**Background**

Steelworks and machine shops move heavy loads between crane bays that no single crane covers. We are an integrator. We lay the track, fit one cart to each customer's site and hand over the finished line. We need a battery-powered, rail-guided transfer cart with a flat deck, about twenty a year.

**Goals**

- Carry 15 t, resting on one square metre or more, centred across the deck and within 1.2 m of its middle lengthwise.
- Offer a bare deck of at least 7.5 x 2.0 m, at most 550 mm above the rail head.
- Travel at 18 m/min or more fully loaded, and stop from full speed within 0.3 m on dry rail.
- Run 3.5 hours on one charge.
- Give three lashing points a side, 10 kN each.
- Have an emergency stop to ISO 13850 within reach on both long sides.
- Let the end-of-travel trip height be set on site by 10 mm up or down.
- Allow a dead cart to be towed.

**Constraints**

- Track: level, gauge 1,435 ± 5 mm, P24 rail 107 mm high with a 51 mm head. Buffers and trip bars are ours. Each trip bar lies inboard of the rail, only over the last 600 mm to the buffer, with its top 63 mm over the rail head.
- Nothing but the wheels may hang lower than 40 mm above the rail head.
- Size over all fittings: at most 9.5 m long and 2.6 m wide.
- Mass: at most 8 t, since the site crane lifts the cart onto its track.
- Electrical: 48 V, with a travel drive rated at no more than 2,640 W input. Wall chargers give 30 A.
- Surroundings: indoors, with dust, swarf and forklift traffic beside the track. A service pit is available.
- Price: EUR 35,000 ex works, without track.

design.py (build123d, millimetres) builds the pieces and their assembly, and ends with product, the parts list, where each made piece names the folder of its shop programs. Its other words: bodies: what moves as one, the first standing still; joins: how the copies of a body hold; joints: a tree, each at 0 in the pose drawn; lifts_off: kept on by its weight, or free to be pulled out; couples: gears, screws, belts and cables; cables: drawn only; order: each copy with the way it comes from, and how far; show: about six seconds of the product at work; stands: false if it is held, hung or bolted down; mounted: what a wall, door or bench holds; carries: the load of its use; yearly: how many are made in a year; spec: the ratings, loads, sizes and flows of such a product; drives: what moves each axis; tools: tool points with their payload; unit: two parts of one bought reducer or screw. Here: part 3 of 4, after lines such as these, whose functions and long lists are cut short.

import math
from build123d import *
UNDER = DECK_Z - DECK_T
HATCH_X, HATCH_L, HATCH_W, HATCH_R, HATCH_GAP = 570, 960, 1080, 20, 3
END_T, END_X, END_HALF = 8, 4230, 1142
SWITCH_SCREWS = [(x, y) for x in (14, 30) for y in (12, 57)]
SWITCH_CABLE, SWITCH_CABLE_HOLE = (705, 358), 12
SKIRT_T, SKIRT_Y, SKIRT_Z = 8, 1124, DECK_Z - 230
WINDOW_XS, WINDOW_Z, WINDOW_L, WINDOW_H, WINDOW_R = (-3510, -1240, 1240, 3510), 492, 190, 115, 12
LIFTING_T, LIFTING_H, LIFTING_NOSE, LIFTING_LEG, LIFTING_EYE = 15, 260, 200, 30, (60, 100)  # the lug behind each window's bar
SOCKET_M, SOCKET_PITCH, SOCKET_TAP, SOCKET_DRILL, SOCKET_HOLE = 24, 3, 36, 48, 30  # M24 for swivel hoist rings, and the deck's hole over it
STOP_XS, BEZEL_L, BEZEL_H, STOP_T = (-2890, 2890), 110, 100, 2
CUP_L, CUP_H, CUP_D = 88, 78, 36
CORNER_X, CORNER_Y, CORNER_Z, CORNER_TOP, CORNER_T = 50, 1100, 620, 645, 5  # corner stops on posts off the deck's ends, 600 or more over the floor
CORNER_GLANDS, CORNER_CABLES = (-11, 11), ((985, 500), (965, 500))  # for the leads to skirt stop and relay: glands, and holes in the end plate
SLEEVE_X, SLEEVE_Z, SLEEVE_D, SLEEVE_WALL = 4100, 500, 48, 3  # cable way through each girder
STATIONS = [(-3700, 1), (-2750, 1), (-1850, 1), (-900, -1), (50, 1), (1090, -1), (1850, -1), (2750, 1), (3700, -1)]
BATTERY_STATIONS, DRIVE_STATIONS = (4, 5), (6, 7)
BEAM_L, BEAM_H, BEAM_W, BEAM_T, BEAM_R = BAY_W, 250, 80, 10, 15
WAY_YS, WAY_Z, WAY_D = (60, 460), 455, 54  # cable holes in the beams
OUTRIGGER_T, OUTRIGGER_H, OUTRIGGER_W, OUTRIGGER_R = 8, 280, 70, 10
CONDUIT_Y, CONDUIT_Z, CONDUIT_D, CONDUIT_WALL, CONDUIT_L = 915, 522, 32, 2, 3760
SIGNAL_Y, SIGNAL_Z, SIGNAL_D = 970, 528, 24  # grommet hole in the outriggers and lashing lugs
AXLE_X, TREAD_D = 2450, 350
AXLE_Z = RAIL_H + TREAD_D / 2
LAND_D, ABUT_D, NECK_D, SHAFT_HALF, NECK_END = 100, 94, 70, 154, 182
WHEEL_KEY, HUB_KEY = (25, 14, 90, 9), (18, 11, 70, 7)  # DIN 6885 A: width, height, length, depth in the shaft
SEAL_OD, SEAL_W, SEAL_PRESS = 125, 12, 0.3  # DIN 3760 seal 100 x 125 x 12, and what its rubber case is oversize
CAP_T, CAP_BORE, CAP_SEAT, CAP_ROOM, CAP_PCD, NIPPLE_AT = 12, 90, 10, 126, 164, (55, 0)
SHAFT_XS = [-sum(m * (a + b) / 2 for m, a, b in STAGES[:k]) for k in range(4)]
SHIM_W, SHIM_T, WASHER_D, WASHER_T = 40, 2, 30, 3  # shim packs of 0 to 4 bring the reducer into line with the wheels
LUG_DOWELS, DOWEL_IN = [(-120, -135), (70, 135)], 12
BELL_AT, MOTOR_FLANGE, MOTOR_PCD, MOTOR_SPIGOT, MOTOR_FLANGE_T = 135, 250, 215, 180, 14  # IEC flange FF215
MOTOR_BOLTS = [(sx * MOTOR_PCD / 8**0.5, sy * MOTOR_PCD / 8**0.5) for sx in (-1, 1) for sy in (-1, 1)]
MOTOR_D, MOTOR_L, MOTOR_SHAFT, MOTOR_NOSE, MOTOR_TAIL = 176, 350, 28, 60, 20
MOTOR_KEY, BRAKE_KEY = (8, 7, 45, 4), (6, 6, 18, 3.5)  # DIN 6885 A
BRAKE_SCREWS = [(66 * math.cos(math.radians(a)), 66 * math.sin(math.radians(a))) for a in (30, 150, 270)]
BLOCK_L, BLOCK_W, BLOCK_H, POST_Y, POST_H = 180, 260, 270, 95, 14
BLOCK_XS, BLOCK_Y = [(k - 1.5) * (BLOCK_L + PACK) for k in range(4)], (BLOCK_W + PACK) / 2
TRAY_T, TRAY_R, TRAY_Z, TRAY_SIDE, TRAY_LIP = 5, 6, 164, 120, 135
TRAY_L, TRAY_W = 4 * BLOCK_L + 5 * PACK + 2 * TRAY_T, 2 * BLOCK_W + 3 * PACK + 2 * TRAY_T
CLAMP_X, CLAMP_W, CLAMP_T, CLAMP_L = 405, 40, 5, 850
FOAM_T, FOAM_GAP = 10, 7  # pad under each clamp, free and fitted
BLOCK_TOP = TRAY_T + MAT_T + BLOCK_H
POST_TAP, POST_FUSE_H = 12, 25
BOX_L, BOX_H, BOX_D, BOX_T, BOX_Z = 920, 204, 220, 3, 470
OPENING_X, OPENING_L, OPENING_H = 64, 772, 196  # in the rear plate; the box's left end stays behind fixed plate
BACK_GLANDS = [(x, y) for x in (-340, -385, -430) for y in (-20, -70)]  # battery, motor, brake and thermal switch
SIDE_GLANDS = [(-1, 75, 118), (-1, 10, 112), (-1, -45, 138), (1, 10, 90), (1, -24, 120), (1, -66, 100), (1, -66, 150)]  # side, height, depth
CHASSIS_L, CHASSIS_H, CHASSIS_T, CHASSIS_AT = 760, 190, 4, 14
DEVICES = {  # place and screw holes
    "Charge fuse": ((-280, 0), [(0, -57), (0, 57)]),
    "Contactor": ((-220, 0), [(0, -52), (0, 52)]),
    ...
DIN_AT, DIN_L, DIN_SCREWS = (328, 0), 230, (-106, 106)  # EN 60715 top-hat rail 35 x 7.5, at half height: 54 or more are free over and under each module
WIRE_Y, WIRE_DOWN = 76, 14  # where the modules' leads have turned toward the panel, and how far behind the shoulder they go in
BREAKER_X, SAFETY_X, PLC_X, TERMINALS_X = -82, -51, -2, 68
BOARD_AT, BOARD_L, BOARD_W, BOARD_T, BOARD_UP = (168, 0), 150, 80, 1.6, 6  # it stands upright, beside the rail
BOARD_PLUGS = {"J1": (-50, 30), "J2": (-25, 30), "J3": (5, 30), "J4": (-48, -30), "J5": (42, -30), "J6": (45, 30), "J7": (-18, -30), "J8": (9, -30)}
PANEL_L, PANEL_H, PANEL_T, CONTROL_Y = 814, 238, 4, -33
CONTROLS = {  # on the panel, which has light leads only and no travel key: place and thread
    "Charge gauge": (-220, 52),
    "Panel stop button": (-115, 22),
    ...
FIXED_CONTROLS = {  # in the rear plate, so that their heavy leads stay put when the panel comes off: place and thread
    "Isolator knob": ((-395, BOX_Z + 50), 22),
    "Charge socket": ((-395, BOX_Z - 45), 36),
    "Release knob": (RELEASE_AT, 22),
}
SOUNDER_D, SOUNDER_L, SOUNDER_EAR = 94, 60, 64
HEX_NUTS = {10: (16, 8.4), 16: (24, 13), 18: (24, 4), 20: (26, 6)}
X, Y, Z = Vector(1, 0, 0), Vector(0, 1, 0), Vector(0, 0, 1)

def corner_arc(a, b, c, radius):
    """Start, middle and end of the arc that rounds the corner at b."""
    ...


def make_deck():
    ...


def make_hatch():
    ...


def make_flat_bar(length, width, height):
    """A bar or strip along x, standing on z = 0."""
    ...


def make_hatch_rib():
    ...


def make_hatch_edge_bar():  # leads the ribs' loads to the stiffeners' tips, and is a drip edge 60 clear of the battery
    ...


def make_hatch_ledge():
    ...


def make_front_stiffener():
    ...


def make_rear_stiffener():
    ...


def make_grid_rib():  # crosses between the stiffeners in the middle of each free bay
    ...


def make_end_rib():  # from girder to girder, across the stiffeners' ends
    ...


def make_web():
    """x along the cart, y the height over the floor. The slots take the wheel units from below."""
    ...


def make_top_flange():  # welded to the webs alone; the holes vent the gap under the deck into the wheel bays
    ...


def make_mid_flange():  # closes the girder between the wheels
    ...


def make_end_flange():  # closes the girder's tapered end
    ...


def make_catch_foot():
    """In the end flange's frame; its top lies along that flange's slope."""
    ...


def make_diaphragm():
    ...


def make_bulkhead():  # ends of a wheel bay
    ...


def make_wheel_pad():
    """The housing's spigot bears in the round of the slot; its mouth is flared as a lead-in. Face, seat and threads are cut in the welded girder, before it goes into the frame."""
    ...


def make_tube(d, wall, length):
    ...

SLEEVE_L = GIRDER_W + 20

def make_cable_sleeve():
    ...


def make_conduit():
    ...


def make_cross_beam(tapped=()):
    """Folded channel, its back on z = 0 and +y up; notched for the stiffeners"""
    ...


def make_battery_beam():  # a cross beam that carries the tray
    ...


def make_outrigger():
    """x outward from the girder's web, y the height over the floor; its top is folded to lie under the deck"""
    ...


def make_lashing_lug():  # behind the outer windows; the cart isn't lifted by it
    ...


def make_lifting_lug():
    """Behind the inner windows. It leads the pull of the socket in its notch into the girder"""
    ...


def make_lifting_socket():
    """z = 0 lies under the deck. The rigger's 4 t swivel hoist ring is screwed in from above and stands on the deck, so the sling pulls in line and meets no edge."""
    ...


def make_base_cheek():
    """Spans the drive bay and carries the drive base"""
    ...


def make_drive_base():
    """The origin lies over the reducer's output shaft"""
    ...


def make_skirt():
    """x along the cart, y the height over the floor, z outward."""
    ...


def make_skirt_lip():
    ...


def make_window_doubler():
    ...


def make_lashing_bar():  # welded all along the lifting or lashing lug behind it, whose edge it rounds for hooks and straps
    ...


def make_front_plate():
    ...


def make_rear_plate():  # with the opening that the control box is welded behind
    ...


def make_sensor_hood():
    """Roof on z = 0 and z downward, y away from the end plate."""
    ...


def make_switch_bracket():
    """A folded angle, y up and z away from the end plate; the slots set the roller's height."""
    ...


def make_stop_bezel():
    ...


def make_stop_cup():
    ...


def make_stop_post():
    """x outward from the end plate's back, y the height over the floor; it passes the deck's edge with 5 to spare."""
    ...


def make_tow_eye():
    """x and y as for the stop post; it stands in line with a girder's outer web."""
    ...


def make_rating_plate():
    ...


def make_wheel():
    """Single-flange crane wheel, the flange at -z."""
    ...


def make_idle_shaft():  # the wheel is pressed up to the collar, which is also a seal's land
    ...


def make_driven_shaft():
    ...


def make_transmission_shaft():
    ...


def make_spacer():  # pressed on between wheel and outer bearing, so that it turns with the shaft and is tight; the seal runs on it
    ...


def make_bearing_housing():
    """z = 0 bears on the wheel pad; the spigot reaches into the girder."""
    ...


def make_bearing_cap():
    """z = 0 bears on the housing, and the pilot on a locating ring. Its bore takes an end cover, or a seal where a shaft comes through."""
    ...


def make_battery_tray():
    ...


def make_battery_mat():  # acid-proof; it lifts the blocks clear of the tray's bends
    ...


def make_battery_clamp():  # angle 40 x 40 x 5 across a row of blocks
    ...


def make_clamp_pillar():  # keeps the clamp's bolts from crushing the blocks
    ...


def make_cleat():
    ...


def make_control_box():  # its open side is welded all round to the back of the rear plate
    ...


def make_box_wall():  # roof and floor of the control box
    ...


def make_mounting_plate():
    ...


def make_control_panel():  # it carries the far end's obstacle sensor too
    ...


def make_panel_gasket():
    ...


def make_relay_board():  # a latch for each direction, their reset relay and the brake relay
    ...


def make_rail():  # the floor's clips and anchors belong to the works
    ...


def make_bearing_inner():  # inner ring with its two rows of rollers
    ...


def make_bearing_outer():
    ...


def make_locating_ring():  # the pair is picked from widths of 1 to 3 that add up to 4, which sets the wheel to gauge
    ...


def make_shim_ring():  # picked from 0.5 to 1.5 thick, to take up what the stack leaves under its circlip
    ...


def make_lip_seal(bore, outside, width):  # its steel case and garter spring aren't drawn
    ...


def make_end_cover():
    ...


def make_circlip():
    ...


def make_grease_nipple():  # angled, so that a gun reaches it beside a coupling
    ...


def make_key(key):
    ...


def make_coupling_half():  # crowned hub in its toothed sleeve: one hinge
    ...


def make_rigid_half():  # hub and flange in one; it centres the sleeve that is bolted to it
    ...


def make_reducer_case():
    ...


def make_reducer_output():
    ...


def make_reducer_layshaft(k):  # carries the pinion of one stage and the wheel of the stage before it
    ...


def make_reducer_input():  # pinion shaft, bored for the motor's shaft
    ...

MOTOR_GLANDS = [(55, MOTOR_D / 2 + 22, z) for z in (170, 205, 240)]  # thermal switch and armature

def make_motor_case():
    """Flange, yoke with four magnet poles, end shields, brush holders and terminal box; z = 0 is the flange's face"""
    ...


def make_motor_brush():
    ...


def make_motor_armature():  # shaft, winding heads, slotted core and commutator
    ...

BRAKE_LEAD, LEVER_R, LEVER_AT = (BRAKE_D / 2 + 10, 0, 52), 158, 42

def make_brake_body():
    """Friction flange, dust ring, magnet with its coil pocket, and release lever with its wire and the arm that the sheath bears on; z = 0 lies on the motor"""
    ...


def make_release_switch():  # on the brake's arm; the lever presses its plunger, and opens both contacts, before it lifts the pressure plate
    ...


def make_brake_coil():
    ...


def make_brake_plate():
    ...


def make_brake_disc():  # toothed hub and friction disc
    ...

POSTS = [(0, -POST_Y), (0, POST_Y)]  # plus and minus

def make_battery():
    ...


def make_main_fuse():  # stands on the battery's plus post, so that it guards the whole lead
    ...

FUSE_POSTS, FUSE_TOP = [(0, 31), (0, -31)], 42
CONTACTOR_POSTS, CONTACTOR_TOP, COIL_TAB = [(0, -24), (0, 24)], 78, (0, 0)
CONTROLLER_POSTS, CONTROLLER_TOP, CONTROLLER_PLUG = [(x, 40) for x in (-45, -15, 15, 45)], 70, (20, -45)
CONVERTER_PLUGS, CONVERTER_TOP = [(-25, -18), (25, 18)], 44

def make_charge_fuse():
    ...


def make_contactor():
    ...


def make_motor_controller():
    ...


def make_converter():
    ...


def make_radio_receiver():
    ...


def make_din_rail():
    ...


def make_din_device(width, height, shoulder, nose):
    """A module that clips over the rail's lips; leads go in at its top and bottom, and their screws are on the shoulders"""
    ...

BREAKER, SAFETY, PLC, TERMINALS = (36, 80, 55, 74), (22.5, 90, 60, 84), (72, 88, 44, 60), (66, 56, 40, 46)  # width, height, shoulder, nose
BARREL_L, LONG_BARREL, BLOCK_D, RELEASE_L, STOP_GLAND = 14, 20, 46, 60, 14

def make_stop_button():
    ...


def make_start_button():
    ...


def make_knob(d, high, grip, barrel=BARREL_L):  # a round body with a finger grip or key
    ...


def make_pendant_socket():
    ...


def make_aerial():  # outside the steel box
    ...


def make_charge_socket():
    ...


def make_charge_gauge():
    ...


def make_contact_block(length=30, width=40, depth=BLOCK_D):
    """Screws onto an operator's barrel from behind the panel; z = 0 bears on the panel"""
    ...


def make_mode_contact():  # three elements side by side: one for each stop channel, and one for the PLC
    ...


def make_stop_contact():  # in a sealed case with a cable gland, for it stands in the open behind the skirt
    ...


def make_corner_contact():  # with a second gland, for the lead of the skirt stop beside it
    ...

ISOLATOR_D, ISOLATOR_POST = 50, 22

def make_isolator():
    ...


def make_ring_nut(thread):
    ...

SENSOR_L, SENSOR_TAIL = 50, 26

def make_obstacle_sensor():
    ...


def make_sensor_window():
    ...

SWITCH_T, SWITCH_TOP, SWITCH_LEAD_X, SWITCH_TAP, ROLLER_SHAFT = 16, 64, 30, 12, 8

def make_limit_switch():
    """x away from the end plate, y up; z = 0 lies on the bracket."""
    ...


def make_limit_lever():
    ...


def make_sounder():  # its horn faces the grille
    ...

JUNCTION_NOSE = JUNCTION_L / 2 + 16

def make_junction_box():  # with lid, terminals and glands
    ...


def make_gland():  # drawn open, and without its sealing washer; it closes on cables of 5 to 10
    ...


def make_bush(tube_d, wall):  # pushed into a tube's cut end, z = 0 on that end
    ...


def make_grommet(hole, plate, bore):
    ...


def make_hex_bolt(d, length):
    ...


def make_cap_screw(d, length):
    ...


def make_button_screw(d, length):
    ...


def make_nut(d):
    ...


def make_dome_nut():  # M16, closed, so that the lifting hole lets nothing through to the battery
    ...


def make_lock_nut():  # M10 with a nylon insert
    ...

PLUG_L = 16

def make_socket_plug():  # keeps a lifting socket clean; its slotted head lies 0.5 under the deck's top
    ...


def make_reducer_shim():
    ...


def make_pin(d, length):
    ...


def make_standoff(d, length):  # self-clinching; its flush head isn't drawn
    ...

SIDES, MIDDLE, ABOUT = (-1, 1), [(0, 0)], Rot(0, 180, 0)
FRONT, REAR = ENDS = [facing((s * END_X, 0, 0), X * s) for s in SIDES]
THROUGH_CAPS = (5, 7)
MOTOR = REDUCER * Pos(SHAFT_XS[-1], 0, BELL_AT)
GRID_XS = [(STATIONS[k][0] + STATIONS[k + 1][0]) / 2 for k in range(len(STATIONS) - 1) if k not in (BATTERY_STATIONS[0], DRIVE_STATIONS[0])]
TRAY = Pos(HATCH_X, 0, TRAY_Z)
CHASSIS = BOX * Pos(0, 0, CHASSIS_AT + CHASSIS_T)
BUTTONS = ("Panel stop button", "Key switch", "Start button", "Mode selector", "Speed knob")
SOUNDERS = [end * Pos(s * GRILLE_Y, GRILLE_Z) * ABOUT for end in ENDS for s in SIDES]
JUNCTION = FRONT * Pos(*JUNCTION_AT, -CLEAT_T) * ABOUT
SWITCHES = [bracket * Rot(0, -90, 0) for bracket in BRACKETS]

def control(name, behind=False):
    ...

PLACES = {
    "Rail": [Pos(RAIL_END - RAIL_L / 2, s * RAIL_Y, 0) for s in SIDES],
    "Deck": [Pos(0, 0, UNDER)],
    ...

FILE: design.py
def copies(name, piece):
    return [place * piece for place in PLACES[name]]


if __name__ == "__main__":
    assembly = Compound(children=[
        *copies("Rail", make_rail()),  # Rail
        *copies("Deck", make_deck()),  # Deck
        *copies("Hatch", make_hatch()),  # Hatch
        *copies("Hatch rib", make_hatch_rib()),  # Hatch rib
        *copies("Hatch edge bar", make_hatch_edge_bar()),  # Hatch edge bar
        *copies("Hatch nut", make_dome_nut()),  # Hatch nut
        *copies("Hatch ledge", make_hatch_ledge()),  # Hatch ledge
        *copies("Front stiffener", make_front_stiffener()),  # Front stiffener
        *copies("Rear stiffener", make_rear_stiffener()),  # Rear stiffener
        *copies("Grid rib", make_grid_rib()),  # Grid rib
        *copies("End rib", make_end_rib()),  # End rib
        *copies("Web", make_web()),  # Web
        *copies("Top flange", make_top_flange()),  # Top flange
        *copies("Mid flange", make_mid_flange()),  # Mid flange
        *copies("End flange", make_end_flange()),  # End flange
        *copies("Catch foot", make_catch_foot()),  # Catch foot
        *copies("Diaphragm", make_diaphragm()),  # Diaphragm
        *copies("Bulkhead", make_bulkhead()),  # Bulkhead
        *copies("Wheel pad", make_wheel_pad()),  # Wheel pad
        *copies("Cable sleeve", make_cable_sleeve()),  # Cable sleeve
        *copies("Cross beam", make_cross_beam()),  # Cross beam
        *copies("Battery beam", make_battery_beam()),  # Battery beam
        *copies("Outrigger", make_outrigger()),  # Outrigger
        *copies("Lashing lug", make_lashing_lug()),  # Lashing lug
        *copies("Lifting lug", make_lifting_lug()),  # Lifting lug
        *copies("Lifting socket", make_lifting_socket()),  # Lifting socket
        *copies("Socket plug", make_socket_plug()),  # Socket plug
        *copies("Conduit", make_conduit()),  # Conduit
        *copies("Base cheek", make_base_cheek()),  # Base cheek
        *copies("Drive base", make_drive_base()),  # Drive base
        *copies("Skirt", make_skirt()),  # Skirt
        *copies("Skirt lip", make_skirt_lip()),  # Skirt lip
        *copies("Window doubler", make_window_doubler()),  # Window doubler
        *copies("Lashing bar", make_lashing_bar()),  # Lashing bar
        *copies("Front plate", make_front_plate()),  # Front plate
        *copies("Rear plate", make_rear_plate()),  # Rear plate
        *copies("Cleat", make_cleat()),  # Cleat
        *copies("Cleat screw", make_cap_screw(6, 12)),  # Cleat screw
        *copies("Rating plate", make_rating_plate()),  # Rating plate
        *copies("Rating plate screw", make_button_screw(3, 8)),  # Rating plate screw
        *copies("Stop bezel", make_stop_bezel()),  # Stop bezel
        *copies("Stop cup", make_stop_cup()),  # Stop cup
        *copies("Stop button", make_stop_button()),  # Stop button
        *copies("Stop contact", make_stop_contact()),  # Stop contact
        *copies("Bezel screw", make_button_screw(4, 10)),  # Bezel screw
        *copies("Tow eye", make_tow_eye()),  # Tow eye
        *copies("Stop post", make_stop_post()),  # Stop post
        *copies("Corner button", make_stop_button()),  # Corner button
        *copies("Corner contact", make_corner_contact()),  # Corner contact
        *copies("Sensor hood", make_sensor_hood()),  # Sensor hood
        *copies("Hood screw", make_button_screw(4, 6)),  # Hood screw
        *copies("Obstacle sensor", make_obstacle_sensor()),  # Obstacle sensor
        *copies("Sensor window", make_sensor_window()),  # Sensor window
        *copies("Sensor nut", make_nut(18)),  # Sensor nut
        *copies("Switch bracket", make_switch_bracket()),  # Switch bracket
        *copies("Bracket bolt", make_hex_bolt(6, 10)),  # Bracket bolt
        *copies("Limit switch", make_limit_switch()),  # Limit switch
        *copies("Limit lever", make_limit_lever()),  # Limit lever
        *copies("Switch screw", make_button_screw(4, 12)),  # Switch screw
        *copies("Switch grommet", make_grommet(SWITCH_CABLE_HOLE, END_T, 6.5)),  # Switch grommet
        *copies("Sounder", make_sounder()),  # Sounder
        *copies("Junction box", make_junction_box()),  # Junction box
        *copies("Sleeve bush", make_bush(SLEEVE_D, SLEEVE_WALL)),  # Sleeve bush
        *copies("Conduit bush", make_bush(CONDUIT_D, CONDUIT_WALL)),  # Conduit bush
        *copies("Beam grommet", make_grommet(WAY_D, BEAM_T, 42)),  # Beam grommet
        *copies("Outrigger grommet", make_grommet(SIGNAL_D, OUTRIGGER_T, 13)),  # Outrigger grommet
        *copies("Lug grommet", make_grommet(SIGNAL_D, LIFTING_T, 13)),  # Lug grommet
        *copies("Wheel", make_wheel()),  # Wheel
        *copies("Idle shaft", make_idle_shaft()),  # Idle shaft
        *copies("Driven shaft", make_driven_shaft()),  # Driven shaft
        *copies("Wheel key", make_key(WHEEL_KEY)),  # Wheel key
        *copies("Spacer", make_spacer()),  # Spacer
        *copies("Bearing housing", make_bearing_housing()),  # Bearing housing
        *copies("Housing bolt", make_hex_bolt(20, 40)),  # Housing bolt
        *copies("Housing seal", make_lip_seal(LAND_D, SEAL_OD, SEAL_W)),  # Housing seal
        *copies("Bearing inner ring", make_bearing_inner()),  # Bearing inner ring
        *copies("Bearing outer ring", make_bearing_outer()),  # Bearing outer ring
        *copies("Locating ring", make_locating_ring()),  # Locating ring
        *copies("Shim ring", make_shim_ring()),  # Shim ring
        *copies("Circlip", make_circlip()),  # Circlip
        *copies("Bearing cap", make_bearing_cap()),  # Bearing cap
        *copies("Cap screw", make_hex_bolt(8, 25)),  # Cap screw
        *copies("Grease nipple", make_grease_nipple()),  # Grease nipple
        *copies("End cover", make_end_cover()),  # End cover
        *copies("Cap seal", make_lip_seal(NECK_D, CAP_BORE, CAP_SEAT)),  # Cap seal
        *copies("Transmission shaft", make_transmission_shaft()),  # Transmission shaft
        *copies("Coupling half", make_coupling_half()),  # Coupling half
        *copies("Rigid half", make_rigid_half()),  # Rigid half
        *copies("Coupling key", make_key(HUB_KEY)),  # Coupling key
        *copies("Coupling bolt", make_hex_bolt(10, 45)),  # Coupling bolt
        *copies("Coupling nut", make_lock_nut()),  # Coupling nut
        *copies("Reducer case", make_reducer_case()),  # Reducer case
        *copies("Reducer output shaft", make_reducer_output()),  # Reducer output shaft
        *copies("Reducer third shaft", make_reducer_layshaft(1)),  # Reducer third shaft
        *copies("Reducer second shaft", make_reducer_layshaft(2)),  # Reducer second shaft
        *copies("Reducer input shaft", make_reducer_input()),  # Reducer input shaft
        *copies("Reducer shim", make_reducer_shim()),  # Reducer shim
        *copies("Reducer washer", make_tube(WASHER_D, (WASHER_D - 17) / 2, WASHER_T)),  # Reducer washer
        *copies("Reducer bolt", make_hex_bolt(16, 45)),  # Reducer bolt
        *copies("Reducer dowel", make_pin(10, 2 * DOWEL_IN)),  # Reducer dowel
        *copies("Motor case", make_motor_case()),  # Motor case
        *copies("Motor armature", make_motor_armature()),  # Motor armature
        *copies("Motor brush", make_motor_brush()),  # Motor brush
        *copies("Motor key", make_key(MOTOR_KEY)),  # Motor key
        *copies("Motor bolt", make_hex_bolt(12, 30)),  # Motor bolt
        *copies("Brake body", make_brake_body()),  # Brake body
        *copies("Release switch", make_release_switch()),  # Release switch
        *copies("Brake coil", make_brake_coil()),  # Brake coil
        *copies("Brake pressure plate", make_brake_plate()),  # Brake pressure plate
        *copies("Brake disc", make_brake_disc()),  # Brake disc
        *copies("Brake key", make_key(BRAKE_KEY)),  # Brake key
        *copies("Brake screw", make_cap_screw(6, 80)),  # Brake screw
        *copies("Battery tray", make_battery_tray()),  # Battery tray
        *copies("Tray bolt", make_hex_bolt(10, 16)),  # Tray bolt
        *copies("Battery mat", make_battery_mat()),  # Battery mat
        *copies("Battery", make_battery()),  # Battery
        *copies("Battery clamp", make_battery_clamp()),  # Battery clamp
        *copies("Clamp pad", make_flat_bar(TRAY_L - 2 * TRAY_T, CLAMP_W, FOAM_T)),  # Clamp pad
        *copies("Clamp pillar", make_clamp_pillar()),  # Clamp pillar
        *copies("Clamp bolt", make_hex_bolt(10, 130)),  # Clamp bolt
        *copies("Clamp nut", make_lock_nut()),  # Clamp nut
        *copies("Control box", make_control_box()),  # Control box
        *copies("Box wall", make_box_wall()),  # Box wall
        *copies("Box standoff", make_standoff(5, CHASSIS_AT)),  # Box standoff
        *copies("Gland", make_gland()),  # Gland
        *copies("Gland nut", make_nut(20)),  # Gland nut
        *copies("Mounting plate", make_mounting_plate()),  # Mounting plate
        *copies("Mounting plate screw", make_cap_screw(5, 12)),  # Mounting plate screw
        *copies("Main fuse", make_main_fuse()),  # Main fuse
        *copies("Charge fuse", make_charge_fuse()),  # Charge fuse
        *copies("Contactor", make_contactor()),  # Contactor
        *copies("Motor controller", make_motor_controller()),  # Motor controller
        *copies("Converter", make_converter()),  # Converter
        *copies("Radio receiver", make_radio_receiver()),  # Radio receiver
        *copies("Device screw", make_cap_screw(4, 8)),  # Device screw
        *copies("DIN rail", make_din_rail()),  # DIN rail
        *copies("Breaker", make_din_device(*BREAKER)),  # Breaker
        *copies("Safety relay", make_din_device(*SAFETY)),  # Safety relay
        *copies("PLC", make_din_device(*PLC)),  # PLC
        *copies("Terminal block", make_din_device(*TERMINALS)),  # Terminal block
        *copies("Board standoff", make_standoff(3, CHASSIS_T + BOARD_UP)),  # Board standoff
        *copies("Relay board", make_relay_board()),  # Relay board
        *copies("Board screw", make_cap_screw(3, 8)),  # Board screw
        *copies("Control panel", make_control_panel()),  # Control panel
        *copies("Panel gasket", make_panel_gasket()),  # Panel gasket

        *copies("Panel screw", make_button_screw(5, 12)),  # Panel screw
        *copies("Charge socket", make_charge_socket()),  # Charge socket
        *copies("Isolator knob", make_knob(60, 14, 12, LONG_BARREL)),  # Isolator knob
        *copies("Charge gauge", make_charge_gauge()),  # Charge gauge
        *copies("Panel stop button", make_stop_button()),  # Panel stop button
        *copies("Key switch", make_knob(30, 12, 3)),  # Key switch
        *copies("Start button", make_start_button()),  # Start button
        *copies("Mode selector", make_knob(30, 12, 7)),  # Mode selector
        *copies("Speed knob", make_knob(34, 8, 10)),  # Speed knob
        *copies("Pendant socket", make_pendant_socket()),  # Pendant socket
        *copies("Panel contact", make_contact_block()),  # Panel contact
        *copies("Mode contact", make_mode_contact()),  # Mode contact
        *copies("Isolator", make_isolator()),  # Isolator
        *copies("Charge socket nut", make_ring_nut(36)),  # Charge socket nut
        *copies("Gauge nut", make_ring_nut(52)),  # Gauge nut
        *copies("Pendant socket nut", make_ring_nut(22)),  # Pendant socket nut
        *copies("Aerial", make_aerial()),  # Aerial
        *copies("Aerial nut", make_ring_nut(22)),  # Aerial nut
        *copies("Release knob", make_knob(60, 14, 12, RELEASE_L)),  # Release knob
        *copies("Release knob nut", make_ring_nut(22)),  # Release knob nut
    ])


# ---------------------------------------------------------------- the product

def named(name, *numbers):
    """Names of those copies of a piece, or of all of them."""
    return [f"{name}-{k}" for k in numbers or range(1, len(PLACES[name]) + 1)]


def every(*names):
    return [copy for name in names for copy in named(name)]


def share(name, k, of):
    """The k-th (from 0) of so many equal shares of a piece's copies."""
    count = len(PLACES[name]) // of
    return named(name)[k * count:(k + 1) * count]


def place_of(copy):
    name, _, number = copy.rpartition("-")
    return PLACES[name][int(number) - 1]


def spot(frame, x=0, y=0, z=0):
    return (frame * Pos(x, y, z)).position


def way_of(copy, axis=Z):
    frame = place_of(copy)
    return tuple(round(v, 6) + 0.0 for v in spot(frame, *axis) - frame.position)


def put(items, way=None, travel=0):
    return [{"put": items, "from": list(way), "travel": travel} if way else {"put": items}]


def fit(items, travel, axis=Z):
    """Steps that bring each copy in along one of its own axes."""
    ways = dict.fromkeys(way_of(copy, axis) for copy in items)
    return [step for way in ways for step in put([copy for copy in items if way_of(copy, axis) == way], way, travel)]


def reach_in(items, back, aside=0):
    """Steps for small parts under the deck: up from below, across by aside, and home along their own z."""
    paths = {}
    for copy in items:
        across = [(math.copysign(aside, place_of(copy).position.X - AXLE_X), 0, 0)] if aside else []
        paths.setdefault((tuple(back * v for v in way_of(copy)), *across, (0, 0, -UNDER)), []).append(copy)
    return [{"put": some, "path": [list(move) for move in path]} for path, some in paths.items()]


def reach_round(items, back=20):
    """Steps for parts in the control box: in at the opening, across to either end of the box, and home along their own z."""
    paths = [[back * Vector(way_of(copy)), Y * (OPENING_X - place_of(copy).position.Y), 280 * X] for copy in items]
    return [{"put": [copy], "path": [list(move) for move in path]} for copy, path in zip(items, paths)]


def close_up(items, side):
    """A step for parts of the frame: onto the deck a little to that side, then across against what is there."""
    return [{"put": items, "path": [[0, 50 * side, 0], [0, 0, -UNDER]]}]


def group(name, steps, way=None, travel=0):
    """Builds a group aside, then puts it in."""
    return [{"group": name, "steps": steps}] + put(["@" + name], way, travel)


def pairs(firsts, seconds, how):
    """Joins each of the firsts to the second that has its share of them."""
    return [[a, seconds[k * len(seconds) // len(firsts)], how] for k, a in enumerate(firsts)]


def each_to_each(firsts, seconds, how="weld"):
    return [[a, b, how] for a in firsts for b in seconds]


def made(name, material, finish, **more):
    return {name: {"folder": name.lower().replace(" ", "_"), "material": material, "finish": finish, **more}}


def bought(name, what, finish=None, material=None, grams=None, **more):
    words = {"finish": finish, "material": material, "grams": grams, **more}
    return {name: {"bought": what, **{k: v for k, v in words.items() if v is not None}}}


def thread(male, d, pitch, start, end, places=MIDDLE):
    return [{"male": male, "d": d, "pitch": pitch, "from": [x, y, start], "to": [x, y, end]} for x, y in places]


S235, S355, C45, DC01, IRON = "mild steel S235", "structural steel S355", "steel C45", "steel DC01", "ductile iron"
YELLOW, GREY, BLUE, LIGHT = "#e2b111 paint", "#39434b paint", "#1d4fa8 paint", "#cfd2cf paint"
DRIVE_BLUE, BLACK, RED, NBR = "#2f6f94 paint", "black plastic", "#d8281c plastic", "rubber NBR"
REDUCER_UNIT = "three-stage helical gearbox (reducer) for flat carts, 81.9 to 1, 2100 N m, double output shaft"
MOTOR_UNIT = "brushed permanent-magnet DC traction motor 48 V 2.2 kW 55 A 1500 rpm with thermal switch, flange FF215"
BRAKE_UNIT = "spring-applied electromagnetic disc brake 24 V 30 W 30 N m with hand release for a Bowden cable and its monitoring switch, two positively opened contacts 24 V 3 A"
BEARING_UNIT = "spherical roller bearing 22216 E, 80 x 140 x 33"
SENSOR_UNIT = "laser obstacle sensor 24 V 2 W, 0.05 to 3 m, relay output, M18 rear mount"
LIMIT_UNIT = "roller lever limit switch IP67, two positively opened contacts 24 V 3 A, with 4-core lead"
BARREL = thread(True, 22, 1.5, 0, -BARREL_L)
COLLAR = thread(False, 22, 1.5, 0, BARREL_L)

PIECES = {}
for entry in [
    *[made(name, S235, YELLOW) for name in ("Deck", "Hatch", "Skirt", "Front plate", "Rear plate", "Window doubler", "Switch bracket", "Stop post")],
    *[made(name, S355, YELLOW) for name in ("Lashing bar", "Tow eye")],
    made("Lifting socket", S355, GREY, threads=thread(False, SOCKET_M, SOCKET_PITCH, 0, -SOCKET_TAP)),
    *[made(name, S355, GREY) for name in ("Web", "Top flange", "Mid flange", "End flange", "Catch foot", "Wheel pad", "Lashing lug", "Lifting lug")],
    *[made(name, S235, GREY) for name in ("Hatch rib", "Hatch edge bar", "Hatch ledge", "Front stiffener", "Rear stiffener", "Grid rib", "End rib", "Diaphragm", "Bulkhead",
                                          "Cable sleeve", "Cross beam", "Battery beam", "Outrigger", "Conduit", "Base cheek", "Drive base", "Skirt lip", "Cleat", "Control box",
                                          "Battery tray", "Battery clamp", "Clamp pillar", "Box wall")],
    made("Sensor hood", DC01, BLUE),
    *[made(name, DC01, YELLOW) for name in ("Stop bezel", "Stop cup")],  # ISO 13850 asks for yellow behind a stop button
    made("Control panel", S235, LIGHT),
    *[made(name, C45, "steel") for name in ("Idle shaft", "Driven shaft", "Transmission shaft", "Spacer")],
    *[made(name, IRON, GREY) for name in ("Bearing housing", "Bearing cap")],
    made("Wheel", "alloy steel 42CrMo4", "steel"),
    made("Mounting plate", S235, "zinc steel"),
    made("Rating plate", "aluminium 5052-H32", "#dd8a55 paint"),
    made("Relay board", "FR4", "green"),
    made("Battery mat", "rubber EPDM", "black rubber"),
    made("Panel gasket", "foam", "black rubber"),  # closed-cell EPDM
    bought("Rail", "light rail P24, 10 m", "#4a3b30 paint", "steel C45", 244600),
    bought("Bearing inner ring", BEARING_UNIT, "steel", "bearing steel 100Cr6", 1350),
    bought("Bearing outer ring", BEARING_UNIT, "steel", "bearing steel 100Cr6", 750),
    bought("Locating ring", "locating ring for a 140 housing bore, 2 wide", "steel", C45),
    bought("Shim ring", "shim ring DIN 988 80 x 100 x 1", "steel", DC01),
    bought("Circlip", "circlip DIN 471 80 x 2.5", "blackened steel", "spring steel", flexible=True),
    bought("Housing seal", "radial shaft seal DIN 3760 A 100 x 125 x 12", "black rubber", NBR, 70),
    bought("Cap seal", "radial shaft seal DIN 3760 A 70 x 90 x 10", "black rubber", NBR, 35),
    bought("End cover", "rubber-coated sealing end cover 90 x 10", "black rubber", NBR, 70),
    bought("Grease nipple", "grease nipple DIN 71412 C M6, 90 degrees", "zinc steel", threads=thread(True, 6, 1, 0, -6.5)),
    *[bought(name, "parallel key DIN 6885 A {} x {} x {}".format(*key), "steel", C45)
      for name, key in (("Wheel key", WHEEL_KEY), ("Coupling key", HUB_KEY), ("Motor key", MOTOR_KEY), ("Brake key", BRAKE_KEY))],
    bought("Reducer shim", "slotted alignment shim pack 40 x 40 for M16, 2 thick", "steel", "stainless steel 304"),
    bought("Coupling half", "flexible half of a crowned-tooth gear coupling 2800 N m, bore 65", "blackened steel", C45, 5200),
    bought("Rigid half", "rigid flanged half for a gear coupling 2800 N m, bore 65", "blackened steel", C45, 4100),
    bought("Reducer case", REDUCER_UNIT, DRIVE_BLUE, "cast iron", 62000,
           threads=thread(False, 12, 1.75, BELL_AT, BELL_AT - 18, [(SHAFT_XS[-1] + x, y) for x, y in MOTOR_BOLTS])),
    *[bought(name, REDUCER_UNIT, "steel", "case-hardening steel 16MnCr5", grams)
      for name, grams in (("Reducer output shaft", 27000), ("Reducer third shaft", 10500), ("Reducer second shaft", 6500), ("Reducer input shaft", 2100))],
    bought("Motor case", MOTOR_UNIT, DRIVE_BLUE, S235, 29000, threads=thread(False, 6, 1, MOTOR_L, MOTOR_L - 16, BRAKE_SCREWS)),
    bought("Motor armature", MOTOR_UNIT, "copper", C45, 18000),
    bought("Motor brush", MOTOR_UNIT, BLACK, grams=25),  # carbon
    bought("Brake body", BRAKE_UNIT, "blackened steel", S235, 4200),
    bought("Release switch", BRAKE_UNIT, BLACK, "PBT-GF30", 60),
    bought("Brake coil", BRAKE_UNIT, "copper", "copper", 600),
    bought("Brake pressure plate", BRAKE_UNIT, "zinc steel", S235, 700),
    bought("Brake disc", BRAKE_UNIT, "#6b5b48 paint", S235, 450),
    bought("Battery", "sealed lead-acid traction battery 6 V 200 Ah with lifting handles", "#3a3d40 plastic", "ABS", 35000,
           threads=thread(False, 8, 1.25, BLOCK_H + POST_H, BLOCK_H + POST_H - POST_TAP, POSTS)),
    bought("Clamp pad", "self-adhesive foam strip 40 x 10", "black rubber", "foam"),
    bought("Main fuse", "terminal-mounted slow-blow fuse 80 A 58 V DC with M8 stud", RED, "bakelite", 60, threads=thread(True, 8, 1.25, 0, 2 - POST_TAP)),
    bought("Charge fuse", "fuse 40 A 80 V DC in its holder", BLACK, "bakelite", 200),
    bought("Contactor", "DC contactor 48 V 150 A with mirror contact, coil 24 V 12 W with suppressor", "#55595e plastic", "bakelite", 650),
    bought("Motor controller", "reversing DC motor controller 48 V 200 A with key input and precharge, 0 to 10 V speed input, ramps and timed current limit",
           BLACK, "aluminium A380", 1800),
    bought("Converter", "DC-DC converter 48 V to 24 V 8 A", "aluminium", "aluminium 6063-T6", 400),
    bought("Radio receiver", "radio remote receiver 24 V 3 W with two stop relays, 100 m, sold with its hold-to-run transmitter", "#e0701e plastic", "PA6-GF30", 400),
    bought("DIN rail", "top-hat rail EN 60715 35 x 7.5", "zinc steel", DC01),
    bought("Breaker", "two-pole DC circuit breaker 10 A with rail clip", "white plastic", "PA6 V0", 240),
    bought("Safety relay", "two-channel emergency stop safety relay 24 V 2 W, two 6 A outputs, monitored start and feedback loop, with rail clip", "#e8c21a plastic", "PA6 V0", 190),
    bought("PLC", "small PLC 24 V 4 W, 12 inputs, 8 relay outputs, analogue input and 0 to 10 V output, with rail clip", "#7d858c plastic", "PC-ABS V0", 250),
    bought("Terminal block", "triple-deck plug-in terminal block 36-way 2.5 mm2 with rail clip", "#b9b39a plastic", "PA6 V0", 180),
    *[bought(name, "emergency stop mushroom head 40, turn to release, 22 mm", RED, "PA6", 45, threads=BARREL) for name in ("Stop button", "Corner button", "Panel stop button")],
    bought("Stop contact", "enclosed contact block 22 mm, IP67, two normally closed contacts 24 V 6 A", BLACK, "PA6 V0", 60, threads=COLLAR),
    bought("Corner contact", "enclosed contact block 22 mm with two cable glands, IP67, two normally closed contacts 24 V 6 A", BLACK, "PA6 V0", 65, threads=COLLAR),
    bought("Panel contact", "two-pole contact block 22 mm, 24 V 6 A, or potentiometer block 10 kilohm", BLACK, "PA6 V0", 40, threads=COLLAR),
    bought("Mode contact", "three-pole contact block 22 mm, 24 V 6 A", BLACK, "PA6 V0", 55, threads=COLLAR),
    bought("Isolator knob", "knob of a battery isolator, 22 mm", RED, "PA6", 60, threads=thread(True, 22, 1.5, 0, -LONG_BARREL)),
    bought("Release knob", "self-locking screw knob with its Bowden cable, 22 mm, 30 mm of stroke", BLACK, "zinc", 350, threads=thread(True, 22, 1.5, 0, -LONG_BARREL)),
    bought("Isolator", "battery isolator switch 48 V 200 A", BLACK, "PA6 V0", 300, threads=COLLAR),
    bought("Key switch", "key switch head 22 mm", "chrome", "zinc", 70, threads=BARREL),
    bought("Start button", "push button head 22 mm", "green plastic", "PA6", 25, threads=BARREL),
    bought("Mode selector", "two-position selector head 22 mm", BLACK, "PA6", 30, threads=BARREL),
    bought("Speed knob", "potentiometer head 22 mm", BLACK, "PA6", 30, threads=BARREL),
    bought("Pendant socket", "keyed 12-pin panel socket 24 V 5 A with bridging cap", "chrome", "zinc", 50, threads=BARREL),
    bought("Aerial", "low-profile aerial 433 MHz with coaxial lead, M22 stud", BLACK, "ASA", 60, threads=BARREL),
    bought("Charge socket", "keyed charging socket 48 V 50 A with cap and two pilot contacts that the plug opens", BLUE, "PA6 V0", 120,
           threads=thread(True, 36, 1.5, 0, -LONG_BARREL)),
    bought("Charge gauge", "battery charge gauge 48 V 0.5 W, 52 mm", BLACK, "PC", 90, threads=thread(True, 52, 1.5, 0, -BARREL_L)),
    *[bought(name, f"lock nut M{d} x 1.5", BLACK, "PA6", threads=thread(False, d, 1.5, 0, 8))
      for name, d in (("Pendant socket nut", 22), ("Aerial nut", 22), ("Release knob nut", 22), ("Charge socket nut", 36), ("Gauge nut", 52))],
    bought("Obstacle sensor", SENSOR_UNIT, BLACK, "PC-ABS", 110, threads=thread(True, 18, 1, 0, -SENSOR_TAIL)),
    bought("Sensor window", SENSOR_UNIT, RED, "acrylic", 2),
    bought("Sensor nut", "lock nut M18 x 1", "zinc steel", threads=thread(False, 18, 1, 0, HEX_NUTS[18][1])),
    bought("Limit switch", LIMIT_UNIT, BLACK, "PBT-GF30", 120, threads=thread(False, 4, 0.7, 0, SWITCH_TAP, SWITCH_SCREWS)),
    bought("Limit lever", LIMIT_UNIT, "blackened steel", S235, 20),
    bought("Sounder", "sound and light alarm 24 V 5 W 110 dB", BLACK, "ABS", 260),
    bought("Junction box", "junction box IP65 with terminals and glands", "#b8bcc0 plastic", "PC", 450),
    bought("Gland", "cable gland M20 x 1.5, IP68, with sealing washer", BLACK, "PA6", threads=thread(True, 20, 1.5, 0, -10)),
    bought("Gland nut", "lock nut M20 x 1.5", BLACK, "PA6", threads=thread(False, 20, 1.5, 0, HEX_NUTS[20][1])),
    *[bought(name, f"rubber grommet for a {hole} hole", "black rubber", "rubber EPDM")
      for name, hole in (("Beam grommet", WAY_D), ("Outrigger grommet", SIGNAL_D), ("Switch grommet", SWITCH_CABLE_HOLE))],
    bought("Lug grommet", f"rubber grommet for a {SIGNAL_D} hole in {LIFTING_T} plate", "black rubber", "rubber EPDM"),
    *[bought(name, f"rubber end bush for a {d} tube", "black rubber", "rubber EPDM") for name, d in (("Sleeve bush", SLEEVE_D), ("Conduit bush", CONDUIT_D))],
    bought("Hatch nut", "closed cap nut M16 for welding, unplated", "steel", S235, threads=thread(False, 16, 2, 0, HEX_NUTS[16][1])),
    bought("Socket plug", "slotted screw plug M24", YELLOW, S235, threads=thread(True, SOCKET_M, SOCKET_PITCH, 0, -PLUG_L)),
    bought("Bracket bolt", "ISO4017 M6x10", YELLOW),
    bought("Switch screw", "ISO7380 M4x12", YELLOW),
    *[bought(name, standard) for name, standard in {
        "Housing bolt": "ISO4017 M20x40", "Cap screw": "ISO4017 M8x25", "Coupling bolt": "ISO4017 M10x45", "Coupling nut": "ISO7040 M10",
        "Reducer washer": "ISO7089 M16", "Reducer bolt": "ISO4017 M16x45", "Reducer dowel": "ISO2338 10x24", "Motor bolt": "ISO4017 M12x30", "Brake screw": "ISO4762 M6x80",
        "Tray bolt": "ISO4017 M10x16", "Clamp bolt": "ISO4017 M10x130", "Clamp nut": "ISO7040 M10", "Cleat screw": "ISO4762 M6x12",
        "Bezel screw": "ISO7380 M4x10", "Hood screw": "ISO7380 M4x6",
        "Rating plate screw": "ISO7380 M3x8", "Panel screw": "ISO7380 M5x12", "Mounting plate screw": "ISO4762 M5x12", "Device screw": "ISO4762 M4x8",
        "Board screw": "ISO4762 M3x8", "Box standoff": "STANDOFF M5x14", "Board standoff": "STANDOFF M3x10"}.items()],
]:
    PIECES.update(entry)


def wheel_set(k):
    """What turns with wheel k."""
    shaft = (named("Idle shaft") + named("Driven shaft"))[k]
    return [shaft, *share("Wheel", k, 4), *share("Spacer", k, 4), *share("Bearing inner ring", k, 4), *share("Shim ring", k, 4), *share("Circlip", k, 4)]


BODIES = {
    "track": every("Rail"),
    "frame": [],
    "right idler": wheel_set(0),
    "left idler": wheel_set(1),
    "axle": wheel_set(2) + wheel_set(3) + every("Wheel key", "Transmission shaft", "Coupling half", "Rigid half", "Coupling key", "Coupling bolt", "Coupling nut", "Reducer output shaft"),
    "third shaft": every("Reducer third shaft"),
    "second shaft": every("Reducer second shaft"),
    "rotor": every("Reducer input shaft", "Motor armature", "Motor key", "Brake disc", "Brake key"),
}
BODIES["frame"] = [copy for copy in every(*PLACES) if not any(copy in body for body in BODIES.values())]

DECK, INNER_WEBS, OUTER_WEBS = named("Deck"), named("Web", 2, 4), named("Web", 1, 3)
ALL_BEAMS = named("Cross beam")[:BATTERY_STATIONS[0]] + named("Battery beam") + named("Cross beam")[BATTERY_STATIONS[0]:]
PLATES, SHAFTS = every("Front plate", "Rear plate"), every("Idle shaft", "Driven shaft")
HUBS = ["Rigid half-1", "Coupling half-1", "Rigid half-2", *named("Coupling half", 2, 3, 4)]
HUB_SHAFTS = ["Driven shaft-1", "Transmission shaft-1", "Reducer output shaft-1", "Transmission shaft-1", "Driven shaft-2", "Reducer output shaft-1"]
DIN_DEVICES = ("Breaker", "Safety relay", "PLC", "Terminal block")
END_FITTINGS = [named("Cleat")[:6], named("Cleat")[6:]]

# All welds are MAG fillets, but for the stop recesses and the control box (TIG). The grid ribs are welded to deck and webs as well,
# the skirt lips to the outriggers and the conduit's halves to each other; only the seams that place each piece are listed
# Each girder is welded complete and machined by itself. The frame is then tacked together, and welded from the middle outward, so no beam or rib comes to sit on a bead.
# Screws without a lock nut are set in medium thread-locker, which also seals the tapped holes in the control panel.
JOINS = [
    *[join for k in (0, 1) for join in each_to_each(
        [copy for name in ("Top flange", "Mid flange", "End flange", "Diaphragm", "Bulkhead", "Cable sleeve") for copy in share(name, k, 2)], share("Web", k, 2))],
    *pairs(named("Diaphragm"), named("Top flange"), "weld"),
    *pairs(named("Bulkhead"), named("Top flange"), "weld"),
    *pairs(named("Catch foot"), named("End flange"), "weld"),
    *pairs(named("Wheel pad", 1, 5, 2, 6, 3, 7, 4, 8), named("Web"), "weld"),
    *each_to_each(every("Web", "Front stiffener", "Rear stiffener", "End rib", "Hatch ledge", "Outrigger", "Base cheek", "Skirt") + ALL_BEAMS + PLATES, DECK),
    *each_to_each(every("Lashing lug", "Lifting lug", "Lifting socket"), DECK),
    *each_to_each(ALL_BEAMS + named("End rib"), INNER_WEBS),
    *pairs(every("Front stiffener", "Rear stiffener"), named("End rib"), "weld"),
    *each_to_each(named("Front stiffener"), ALL_BEAMS[:BATTERY_STATIONS[1]]),
    *each_to_each(named("Rear stiffener"), ALL_BEAMS[BATTERY_STATIONS[1]:]),
    *[[share("Grid rib", bay, len(GRID_XS))[k + side], stiffener, "weld"] for bay, x in enumerate(GRID_XS) for side in (0, 1)
      for k, stiffener in enumerate(named("Front stiffener" if x < HATCH_X else "Rear stiffener"))],
    *each_to_each(named("Base cheek"), [ALL_BEAMS[k] for k in DRIVE_STATIONS] + named("Drive base")),
    *pairs(named("Outrigger"), OUTER_WEBS, "weld"),
    *pairs(named("Outrigger"), named("Skirt"), "weld"),
    *pairs(named("Lashing lug"), OUTER_WEBS, "weld"),
    *pairs(named("Lifting lug"), OUTER_WEBS, "weld"),
    *pairs(named("Lashing lug"), named("Lashing bar", 1, 4, 5, 8), "weld"),
    *pairs(named("Lifting lug"), named("Lashing bar", 2, 3, 6, 7), "weld"),
    *pairs(named("Lifting socket"), named("Lifting lug"), "weld"),
    *each_to_each(named("Conduit", 1), named("Outrigger", 1, 4)),
    *each_to_each(named("Conduit", 2), named("Outrigger", 5, 9)),
    *pairs(named("Skirt lip"), named("Skirt"), "weld"),
    *pairs(named("Window doubler"), named("Skirt"), "weld"),
    *pairs(named("Lashing bar"), named("Window doubler"), "weld"),
    *each_to_each(PLATES, every("Web", "Skirt")),
    *pairs(named("Tow eye"), PLATES, "weld"),
    *pairs(named("Stop post"), PLATES, "weld"),
    *each_to_each(END_FITTINGS[0], named("Front plate")),
    *each_to_each(END_FITTINGS[1] + every("Control box", "Box wall"), named("Rear plate")),
    *each_to_each(every("Hatch rib", "Hatch edge bar", "Hatch nut"), named("Hatch")),
    *each_to_each(named("Hatch rib"), named("Hatch edge bar")),
    *each_to_each(named("Hatch"), every("Hatch ledge", "Battery beam"), "rests"),
    *pairs(named("Battery"), named("Battery mat"), "rests"),  # the foam pads press them onto it too
    *pairs(named("Stop cup"), named("Stop bezel"), "weld"),
    *pairs(named("Box wall"), named("Control box"), "weld"),
    *pairs(named("Wheel"), SHAFTS, "press"),
    *pairs(named("Spacer"), SHAFTS, "press"),
    *pairs(named("Bearing inner ring"), SHAFTS, "press"),
    *pairs(named("Housing seal"), named("Bearing housing"), "press"),
    *pairs(named("End cover"), [cap for k, cap in enumerate(named("Bearing cap")) if k not in THROUGH_CAPS], "press"),
    *pairs(named("Cap seal"), [named("Bearing cap")[k] for k in THROUGH_CAPS], "press"),
    *pairs(HUBS, HUB_SHAFTS, "press"),
    *pairs(named("Sleeve bush"), named("Cable sleeve"), "press"),
    *pairs(named("Conduit bush"), named("Conduit"), "press"),
    *pairs(named("Clamp pad"), named("Battery clamp"), "glue"),
    *pairs(named("Panel gasket"), named("Control panel"), "glue"),
    *pairs(named("Reducer dowel"), named("Drive base"), "press"),
    *pairs(named("Box standoff"), named("Control box"), "press"),
    *pairs(named("Board standoff"), named("Mounting plate"), "press"),
    *pairs(every(*DIN_DEVICES), named("DIN rail"), "clamp"),
]

UP, DOWN = (0, 0, 1), (0, 0, -1)


def girder_steps(k):
    """Diaphragms and bulkheads are welded to top flange and outer web while the side is open, and to the inner web through the open bottom.
    Those seams are inspected and primed before the bottom flanges close the box; every later seam lies outside.
    The girder is then straightened and, lying on its side with nothing round it, has its pads machined."""
    side = [*put(share("Top flange", k, 2)), *fit(share("Web", k, 2)[:1], 50), *put(share("Diaphragm", k, 2) + share("Bulkhead", k, 2), DOWN, 460)]
    return [
        *group(f"open girder {k + 1}", group(f"girder side {k + 1}", side) + fit(share("Web", k, 2)[1:], 50)),
        *put(share("Mid flange", k, 2) + share("End flange", k, 2), DOWN, 280),
        *put(share("Catch foot", k, 2), DOWN, 280),
        *fit(share("Cable sleeve", k, 2), SLEEVE_L + 20),
        *fit(share("Wheel pad", k, 4) + share("Wheel pad", k + 2, 4), 50),
    ]


def skirt_steps(k):
    lips = share("Skirt lip", k, 2)
    return [*put(share("Skirt", k, 2)), *fit(share("Window doubler", k, 2), 40, -Z), *put(share("Lashing bar", k, 2), (0, -SIDES[k], 0), 60),
            *put(lips[:1], DOWN, 40), *put(lips[1:], DOWN, 40)]


def weldment_steps():
    """The frame is built upside down on its deck, from the middle outward: each bar and girder is clamped up against what is there, so nothing
    has to slip into a bay of its own length. The girders come machined; a setting bar, bolted into the four seats of each axle, holds them
    to gauge, level and square until the frame has cooled. What is left of the gauge's error, 1 a side at most, the locating rings take up."""
    stiffeners = lambda k: named("Front stiffener", k) + named("Rear stiffener", k)
    ribs = lambda *lanes: [rib for k, rib in enumerate(named("Grid rib")) if k % 4 in lanes]
    box = put(named("Control box")) + fit(named("Box standoff"), 30, -Z) + put(named("Box wall", 1), DOWN, 20) + put(named("Box wall", 2), UP, 20)
    return [
        *put(DECK),
        *put(stiffeners(2) + named("Hatch ledge"), DOWN, 150),
        *put(ribs(1, 2), DOWN, 150),
        *close_up(stiffeners(1), -1), *close_up(stiffeners(3), 1),
        *put(ribs(0, 3) + named("End rib"), DOWN, 150),
        *put(ALL_BEAMS, DOWN, 300),
        {"group": "right girder", "steps": girder_steps(0)}, *close_up(["@right girder"], -1),
        {"group": "left girder", "steps": girder_steps(1)}, *close_up(["@left girder"], 1),
        *put(named("Base cheek"), DOWN, 500),
        *put(named("Drive base"), DOWN, 300),
        *put(named("Lifting socket"), DOWN, 500),
        *put(every("Outrigger", "Lashing lug", "Lifting lug"), DOWN, 500),
        *fit(named("Conduit"), CONDUIT_L + 500),
        *group("right skirt", skirt_steps(0), (0, -1, 0), 150),
        *group("left skirt", skirt_steps(1), (0, 1, 0), 150),
        *group("front end", put(PLATES[:1]) + fit(END_FITTINGS[0], 30), (-1, 0, 0), 80),
        *group("rear end", put(PLATES[1:]) + fit(END_FITTINGS[1], 30) + group("control box", box, (-1, 0, 0), 30), (1, 0, 0), 280),
        *fit(every("Tow eye", "Stop post"), 100, X),  # once the frame is turned over, for the posts rise past the deck
    ]


def bearing_steps(k):
    """Housing k goes over the shaft's end, then the bearing, its clip and the cap."""
    one = lambda name: share(name, k, 8)
    closure = named("Cap seal", THROUGH_CAPS.index(k) + 1) if k in THROUGH_CAPS else named("End cover", k + 1 - sum(t < k for t in THROUGH_CAPS))
    out = way_of(one("Bearing cap")[0])
    ring = lambda n: [] if k % 2 else put(named("Locating ring", k + n), out, 80)
    return [
        *group(f"housing {k + 1}", put(one("Bearing housing")) + fit(one("Housing seal"), 30, -Z), out, 200),
        *ring(1), *put(one("Bearing inner ring") + one("Bearing outer ring"), out, 180), *ring(2),
        *put(one("Shim ring"), out, 140), *put(one("Circlip"), out, 140),
        *group(f"cap {k + 1}", put(one("Bearing cap")) + put(closure, out, 30) + put(one("Grease nipple"), out, 20), out, 150),
        *put(one("Cap screw"), out, 40),
    ]


def hub_steps(k):
    return fit(named("Coupling key", k), 30) + fit(HUBS[k - 1:k], 110, -Z)


def wheel_unit_steps(k):
    steps = put(SHAFTS[k:k + 1]) + (fit(named("Wheel key", k - 1), 30) if k > 1 else [])
    steps += fit(share("Wheel", k, 4), 230) + fit(share("Spacer", k, 4), 120) + bearing_steps(2 * k) + bearing_steps(2 * k + 1)
    return steps + (hub_steps(4 * k - 7) if k > 1 else [])


def drive_steps():
    motor = [
        *put(every("Motor case", "Motor armature", "Motor brush")),
        *fit(every("Motor key", "Brake key"), 150),
        *fit(every("Brake body", "Release switch", "Brake coil", "Brake pressure plate", "Brake disc"), 60),
        *fit(named("Brake screw"), 100),
    ]
    return [
        *put(every("Reducer case", "Reducer output shaft", "Reducer third shaft", "Reducer second shaft", "Reducer input shaft")),
        *hub_steps(3), *hub_steps(6),
        *group("motor", motor, (0, -1, 0), 90),
        *fit(named("Motor bolt"), 45),
        *fit(named("Reducer shim"), 60),
    ]


def control_box_steps():
    chassis = [
        *put(named("Mounting plate")),
        *fit(named("Board standoff"), 20, -Z),
        *fit(every(*DEVICES, "DIN rail"), 130),
        *[step for name in DIN_DEVICES for step in fit(named(name), 240, X)],
        *fit(named("Device screw"), 130),
        *fit(named("Relay board"), 130),
        *fit(named("Board screw"), 130),
    ]
    return [
        *reach_in(named("Gland"), 45),
        *reach_round(named("Gland nut")),
        *fit(every(*FIXED_CONTROLS), 80),
        *reach_round(every("Isolator", "Charge socket nut"), 40),
        *reach_in(named("Release knob nut"), RELEASE_L),
        *group("chassis", chassis, (1, 0, 0), 260),
        *fit(named("Mounting plate screw"), 260),
    ]


def stop_steps(k):
    one = lambda name: share(name, k, 4)
    return put(one("Stop bezel")) + fit(one("Stop cup"), 30, -Z) + fit(one("Stop button"), 70) + fit(one("Stop contact"), 30)


def switch_steps(k):
    one = lambda name: share(name, k, 2)
    return put(one("Switch bracket")) + fit(one("Limit switch") + one("Limit lever"), 20) + fit(one("Switch screw"), 20)


def cart_steps():
    sensor = lambda k: fit(named("Obstacle sensor", k) + named("Sensor window", k), 50)
    panel = put(named("Control panel")) + fit(named("Panel gasket"), 20, -Z) + fit(every(*CONTROLS), 60) + sensor(2)
    panel += fit(every("Panel contact", "Mode contact", "Gauge nut", "Pendant socket nut", "Aerial nut") + named("Sensor nut", 2), 60)
    return [
        *group("weldment", weldment_steps()),
        *fit(every("Beam grommet", "Outrigger grommet", "Lug grommet", "Switch grommet", "Sleeve bush", "Conduit bush"), 30),
        *[step for k in range(4) for step in group(f"wheel unit {k + 1}", wheel_unit_steps(k), DOWN, 400)],
        *fit(named("Housing bolt"), 55),
        *put(named("Reducer dowel"), DOWN, 300),
        *group("drive", drive_steps(), DOWN, 320),
        *fit(named("Reducer washer"), 300), *fit(named("Reducer bolt"), 300),
        *group("line shaft", put(named("Transmission shaft")) + hub_steps(2) + hub_steps(4), DOWN, 300),
        *reach_in(named("Coupling bolt"), 50, 105), *reach_in(named("Coupling nut"), 20, 105),
        *put(named("Battery tray"), DOWN, 250), *fit(named("Tray bolt"), 220),
        *put(named("Battery mat"), UP, 460), *[step for battery in named("Battery") for step in put([battery], UP, 460)],
        *put(named("Clamp pillar"), UP, 280),
        *[step for k in (1, 2) for step in group(f"clamp {k}", put(named("Battery clamp", k)) + put(named("Clamp pad", k), DOWN, 20), UP, 200)],
        *put(named("Main fuse"), UP, 200), *fit(named("Clamp bolt"), 300), *fit(named("Clamp nut"), 200),
        *group("hatch", put(named("Hatch")) + put(every("Hatch rib", "Hatch nut"), DOWN, 30) + put(named("Hatch edge bar"), DOWN, 30), UP, 120),
        *reach_in(every("Sounder", "Junction box"), 30), *reach_in(named("Cleat screw"), 85),
        *sensor(1), *reach_in(named("Sensor nut", 1), 40),
        *control_box_steps(),
        *group("panel", panel, (1, 0, 0), 90), *fit(named("Panel screw"), 20),
        *fit(named("Sensor hood"), 80, Y), *fit(named("Hood screw"), 70),
        *[step for k in range(4) for step in group(f"stop {k + 1}", stop_steps(k), way_of(named("Stop bezel")[k]), 110)],
        *fit(named("Bezel screw"), 20),
        *fit(named("Corner button"), 70), *fit(named("Corner contact"), 30),
        *fit(named("Rating plate"), 20), *fit(named("Rating plate screw"), 20),
        *[step for k, end in enumerate(SIDES) for step in group(f"switch {k + 1}", switch_steps(k), (end, 0, 0), 40)],
        *fit(named("Bracket bolt"), 60),
        *fit(named("Socket plug"), 30),
    ]


def cable(d, colour, *corners, radius=0):
    """A cable on the frame, straight between its corners and bent round them at that radius, or 3.3 diameters at least."""
    points = [Vector(c) for c in corners]
    through = [(points[0], points[1] - points[0])]
    for a, b, c in zip(points, points[1:], points[2:]):
        if (b - a).get_angle(c - b) > 0.5:
            start, _, end = corner_arc(a, b, c, max(radius, 3.3 * d, 2 * d / math.tan(math.radians((b - a).get_angle(c - b)) / 2)))
            through += [(start, b - a), (end, c - b)]
    through.append((points[-1], points[-1] - points[-2]))
    return {"d": d, "finish": colour + " rubber", "through": [["frame", [round(v, 1) for v in p], [round(v, 3) for v in w.normalized()]] for p, w in through]}


def terminal(name, xy, top):
    """A point on a device, in the mounting plate's coordinates."""
    x, y = DEVICES[name][0]
    return x + xy[0], y + xy[1], top


def rail_terminal(x, size, u, row):
    """A clamp in a module's top or bottom face, and the corner at which its lead turns toward the panel."""
    _, height, shoulder, _ = size
    return [(DIN_AT[0] + x + u, DIN_AT[1] + row * y, shoulder - WIRE_DOWN) for y in (height / 2, WIRE_Y)]


def strip(k, row):
    return rail_terminal(TERMINALS_X, TERMINALS, 9 * k - 27, row)


def plug(name, x=0):
    return BOARD_AT[0] - BOARD_PLUGS[name][1], BOARD_AT[1] + BOARD_PLUGS[name][0] + x, BOARD_UP + BOARD_T


def behind(name, depth, x=0, y=0):
    """A point at that depth behind a control of the panel or the rear plate, in the mounting plate's coordinates."""
    return tuple(spot(CHASSIS.inverse() * control(name, True)[0], -x, y, depth))


def over(a, b, lane, *via):
    """From a to b in the control box, by a lane at that height over the mounting plate."""
    a, b = (end if isinstance(end, list) else [end] for end in (a, b))
    return [spot(CHASSIS, *p) for p in (*a, *[(*turn[:2], lane) for turn in (a[-1], *via, b[-1])], *reversed(b))]


def back_entry(k, end, lane, *via):
    return over((*BACK_GLANDS[k], -90), end, lane, *via)


def side_entry(k, end, *via):
    side, y, depth = SIDE_GLANDS[k]
    lane = depth - CHASSIS_AT - CHASSIS_T
    return [spot(CHASSIS, side * (BOX_L / 2 + 55), y, lane), *over((side * (BOX_L / 2 - 25), y, lane), end, lane, *via)[1:]]


def post(k, y, up=0):
    return spot(TRAY, BLOCK_XS[k], y, BLOCK_TOP + POST_H + up)


def battery_link(a, b):
    return cable(10, "black", post(*a), post(*a, 42), post(*b, 42), post(*b))


def battery_lead(side, colour, entry, up=0):
    y = 9 * side - WAY_YS[0]
    return cable(10, colour, post(3, side * INNER_POST, up), post(3, side * INNER_POST, up + 55), (HATCH_X + 430, y, WAY_Z), (LAST_BEAM + 60, y, WAY_Z), *entry)


def motor_gland(k):
    x, y, z = MOTOR_GLANDS[k]
    return [spot(MOTOR, x + out, y, z) for out in (0, 90)]


def drive_lead(d, colour, start, dy, dz, entry):
    y, z = dy - WAY_YS[1], WAY_Z + dz
    return cable(d, colour, *start, (AXLE_X + 180, y, z), (LAST_BEAM + 60, y, z), *entry)


def corner_drop(end, side, k):
    """From a corner stop's gland down past the deck's edge, and in through the end plate."""
    x, (y, z), top = end * (END_X + CORNER_X), CORNER_CABLES[k], CORNER_Z + CORNER_GLANDS[k]
    return [(x, side * (CORNER_Y - CORNER_T / 2 - BLOCK_D - STOP_GLAND), top), (x, side * y, top), (x, side * y, z), (end * (END_X - 45), side * y, z)]


def skirt_lead(end, side):
    """From a skirt stop to the corner stop beside it."""
    x, y = end * STOP_XS[1], side * SIGNAL_Y
    return cable(6, "black", (x, side * (SKIRT_Y + SKIRT_T - CUP_D - BLOCK_D - STOP_GLAND), WINDOW_Z), (x, y, WINDOW_Z), (x + end * 200, y, SIGNAL_Z),
                 (end * (LAST_BEAM + 150), y, SIGNAL_Z), *reversed(corner_drop(end, side, 0)))


def stop_lead(end, side, inboard):
    """From a corner stop through the girder."""
    return cable(6, "black", *corner_drop(end, side, 1), (end * SLEEVE_X, side * CORNER_CABLES[1][0], SLEEVE_Z - 10),
                 (end * SLEEVE_X, side * 570, SLEEVE_Z - 10), *inboard)


def sounder_lead(k, inboard):
    return cable(6, "black", spot(SOUNDERS[k], z=SOUNDER_L), spot(SOUNDERS[k], z=SOUNDER_L + 35), *inboard)


def limit_lead(k, inboard):
    """Loops out from the switch, which gives the slack for its slots, and in through the end plate."""
    y, z = SWITCH_CABLE
    return cable(6, "black", *[spot(SWITCHES[k], SWITCH_LEAD_X, SWITCH_TOP + up, SWITCH_T / 2) for up in (4, 18)], spot(ENDS[k], y - 5, z - 17, 112),
                 spot(ENDS[k], y, z, 35), spot(ENDS[k], y, z, -42), *inboard, radius=22)


def junction(side, y):
    return [spot(JUNCTION, side * (JUNCTION_NOSE + out), y, 32) for out in (45, 0)]


INNER_POST, OUTER_POST, LAST_BEAM = BLOCK_Y - POST_Y, BLOCK_Y + POST_Y, STATIONS[-1][0]
CHARGE_STUD, PLUS_STUD = (terminal("Charge fuse", p, FUSE_TOP) for p in FUSE_POSTS)
CONTACTOR_IN, CONTACTOR_OUT, COIL = (terminal("Contactor", p, CONTACTOR_TOP) for p in (*CONTACTOR_POSTS, COIL_TAB))
B_PLUS, B_MINUS, M1, M2, SIGNALS = (terminal("Motor controller", p, CONTROLLER_TOP) for p in (*CONTROLLER_POSTS, CONTROLLER_PLUG))
CONVERTER_IN, CONVERTER_OUT = (terminal("Converter", p, CONVERTER_TOP) for p in CONVERTER_PLUGS)
SPEED_IN, KEY_IN = (terminal("Motor controller", (CONTROLLER_PLUG[0] + x, CONTROLLER_PLUG[1]), CONTROLLER_TOP) for x in (12, -12))
ISOLATOR_IN, ISOLATOR_OUT = (behind("Isolator knob", ISOLATOR_D, s * ISOLATOR_POST) for s in SIDES)
CHARGE_PLUS, CHARGE_MINUS, CHARGE_PILOT = (behind("Charge socket", 40 - END_T, x, y) for x, y in ((6, 9), (6, -9), (-10, 0)))
PANEL_LEADS = [(name, BLOCK_D) for name in BUTTONS] + [("Pendant socket", 30 - PANEL_T)]
TRUNK_Z, BOWDEN_Z = SLEEVE_Z + 8, AXLE_Z + LEVER_R
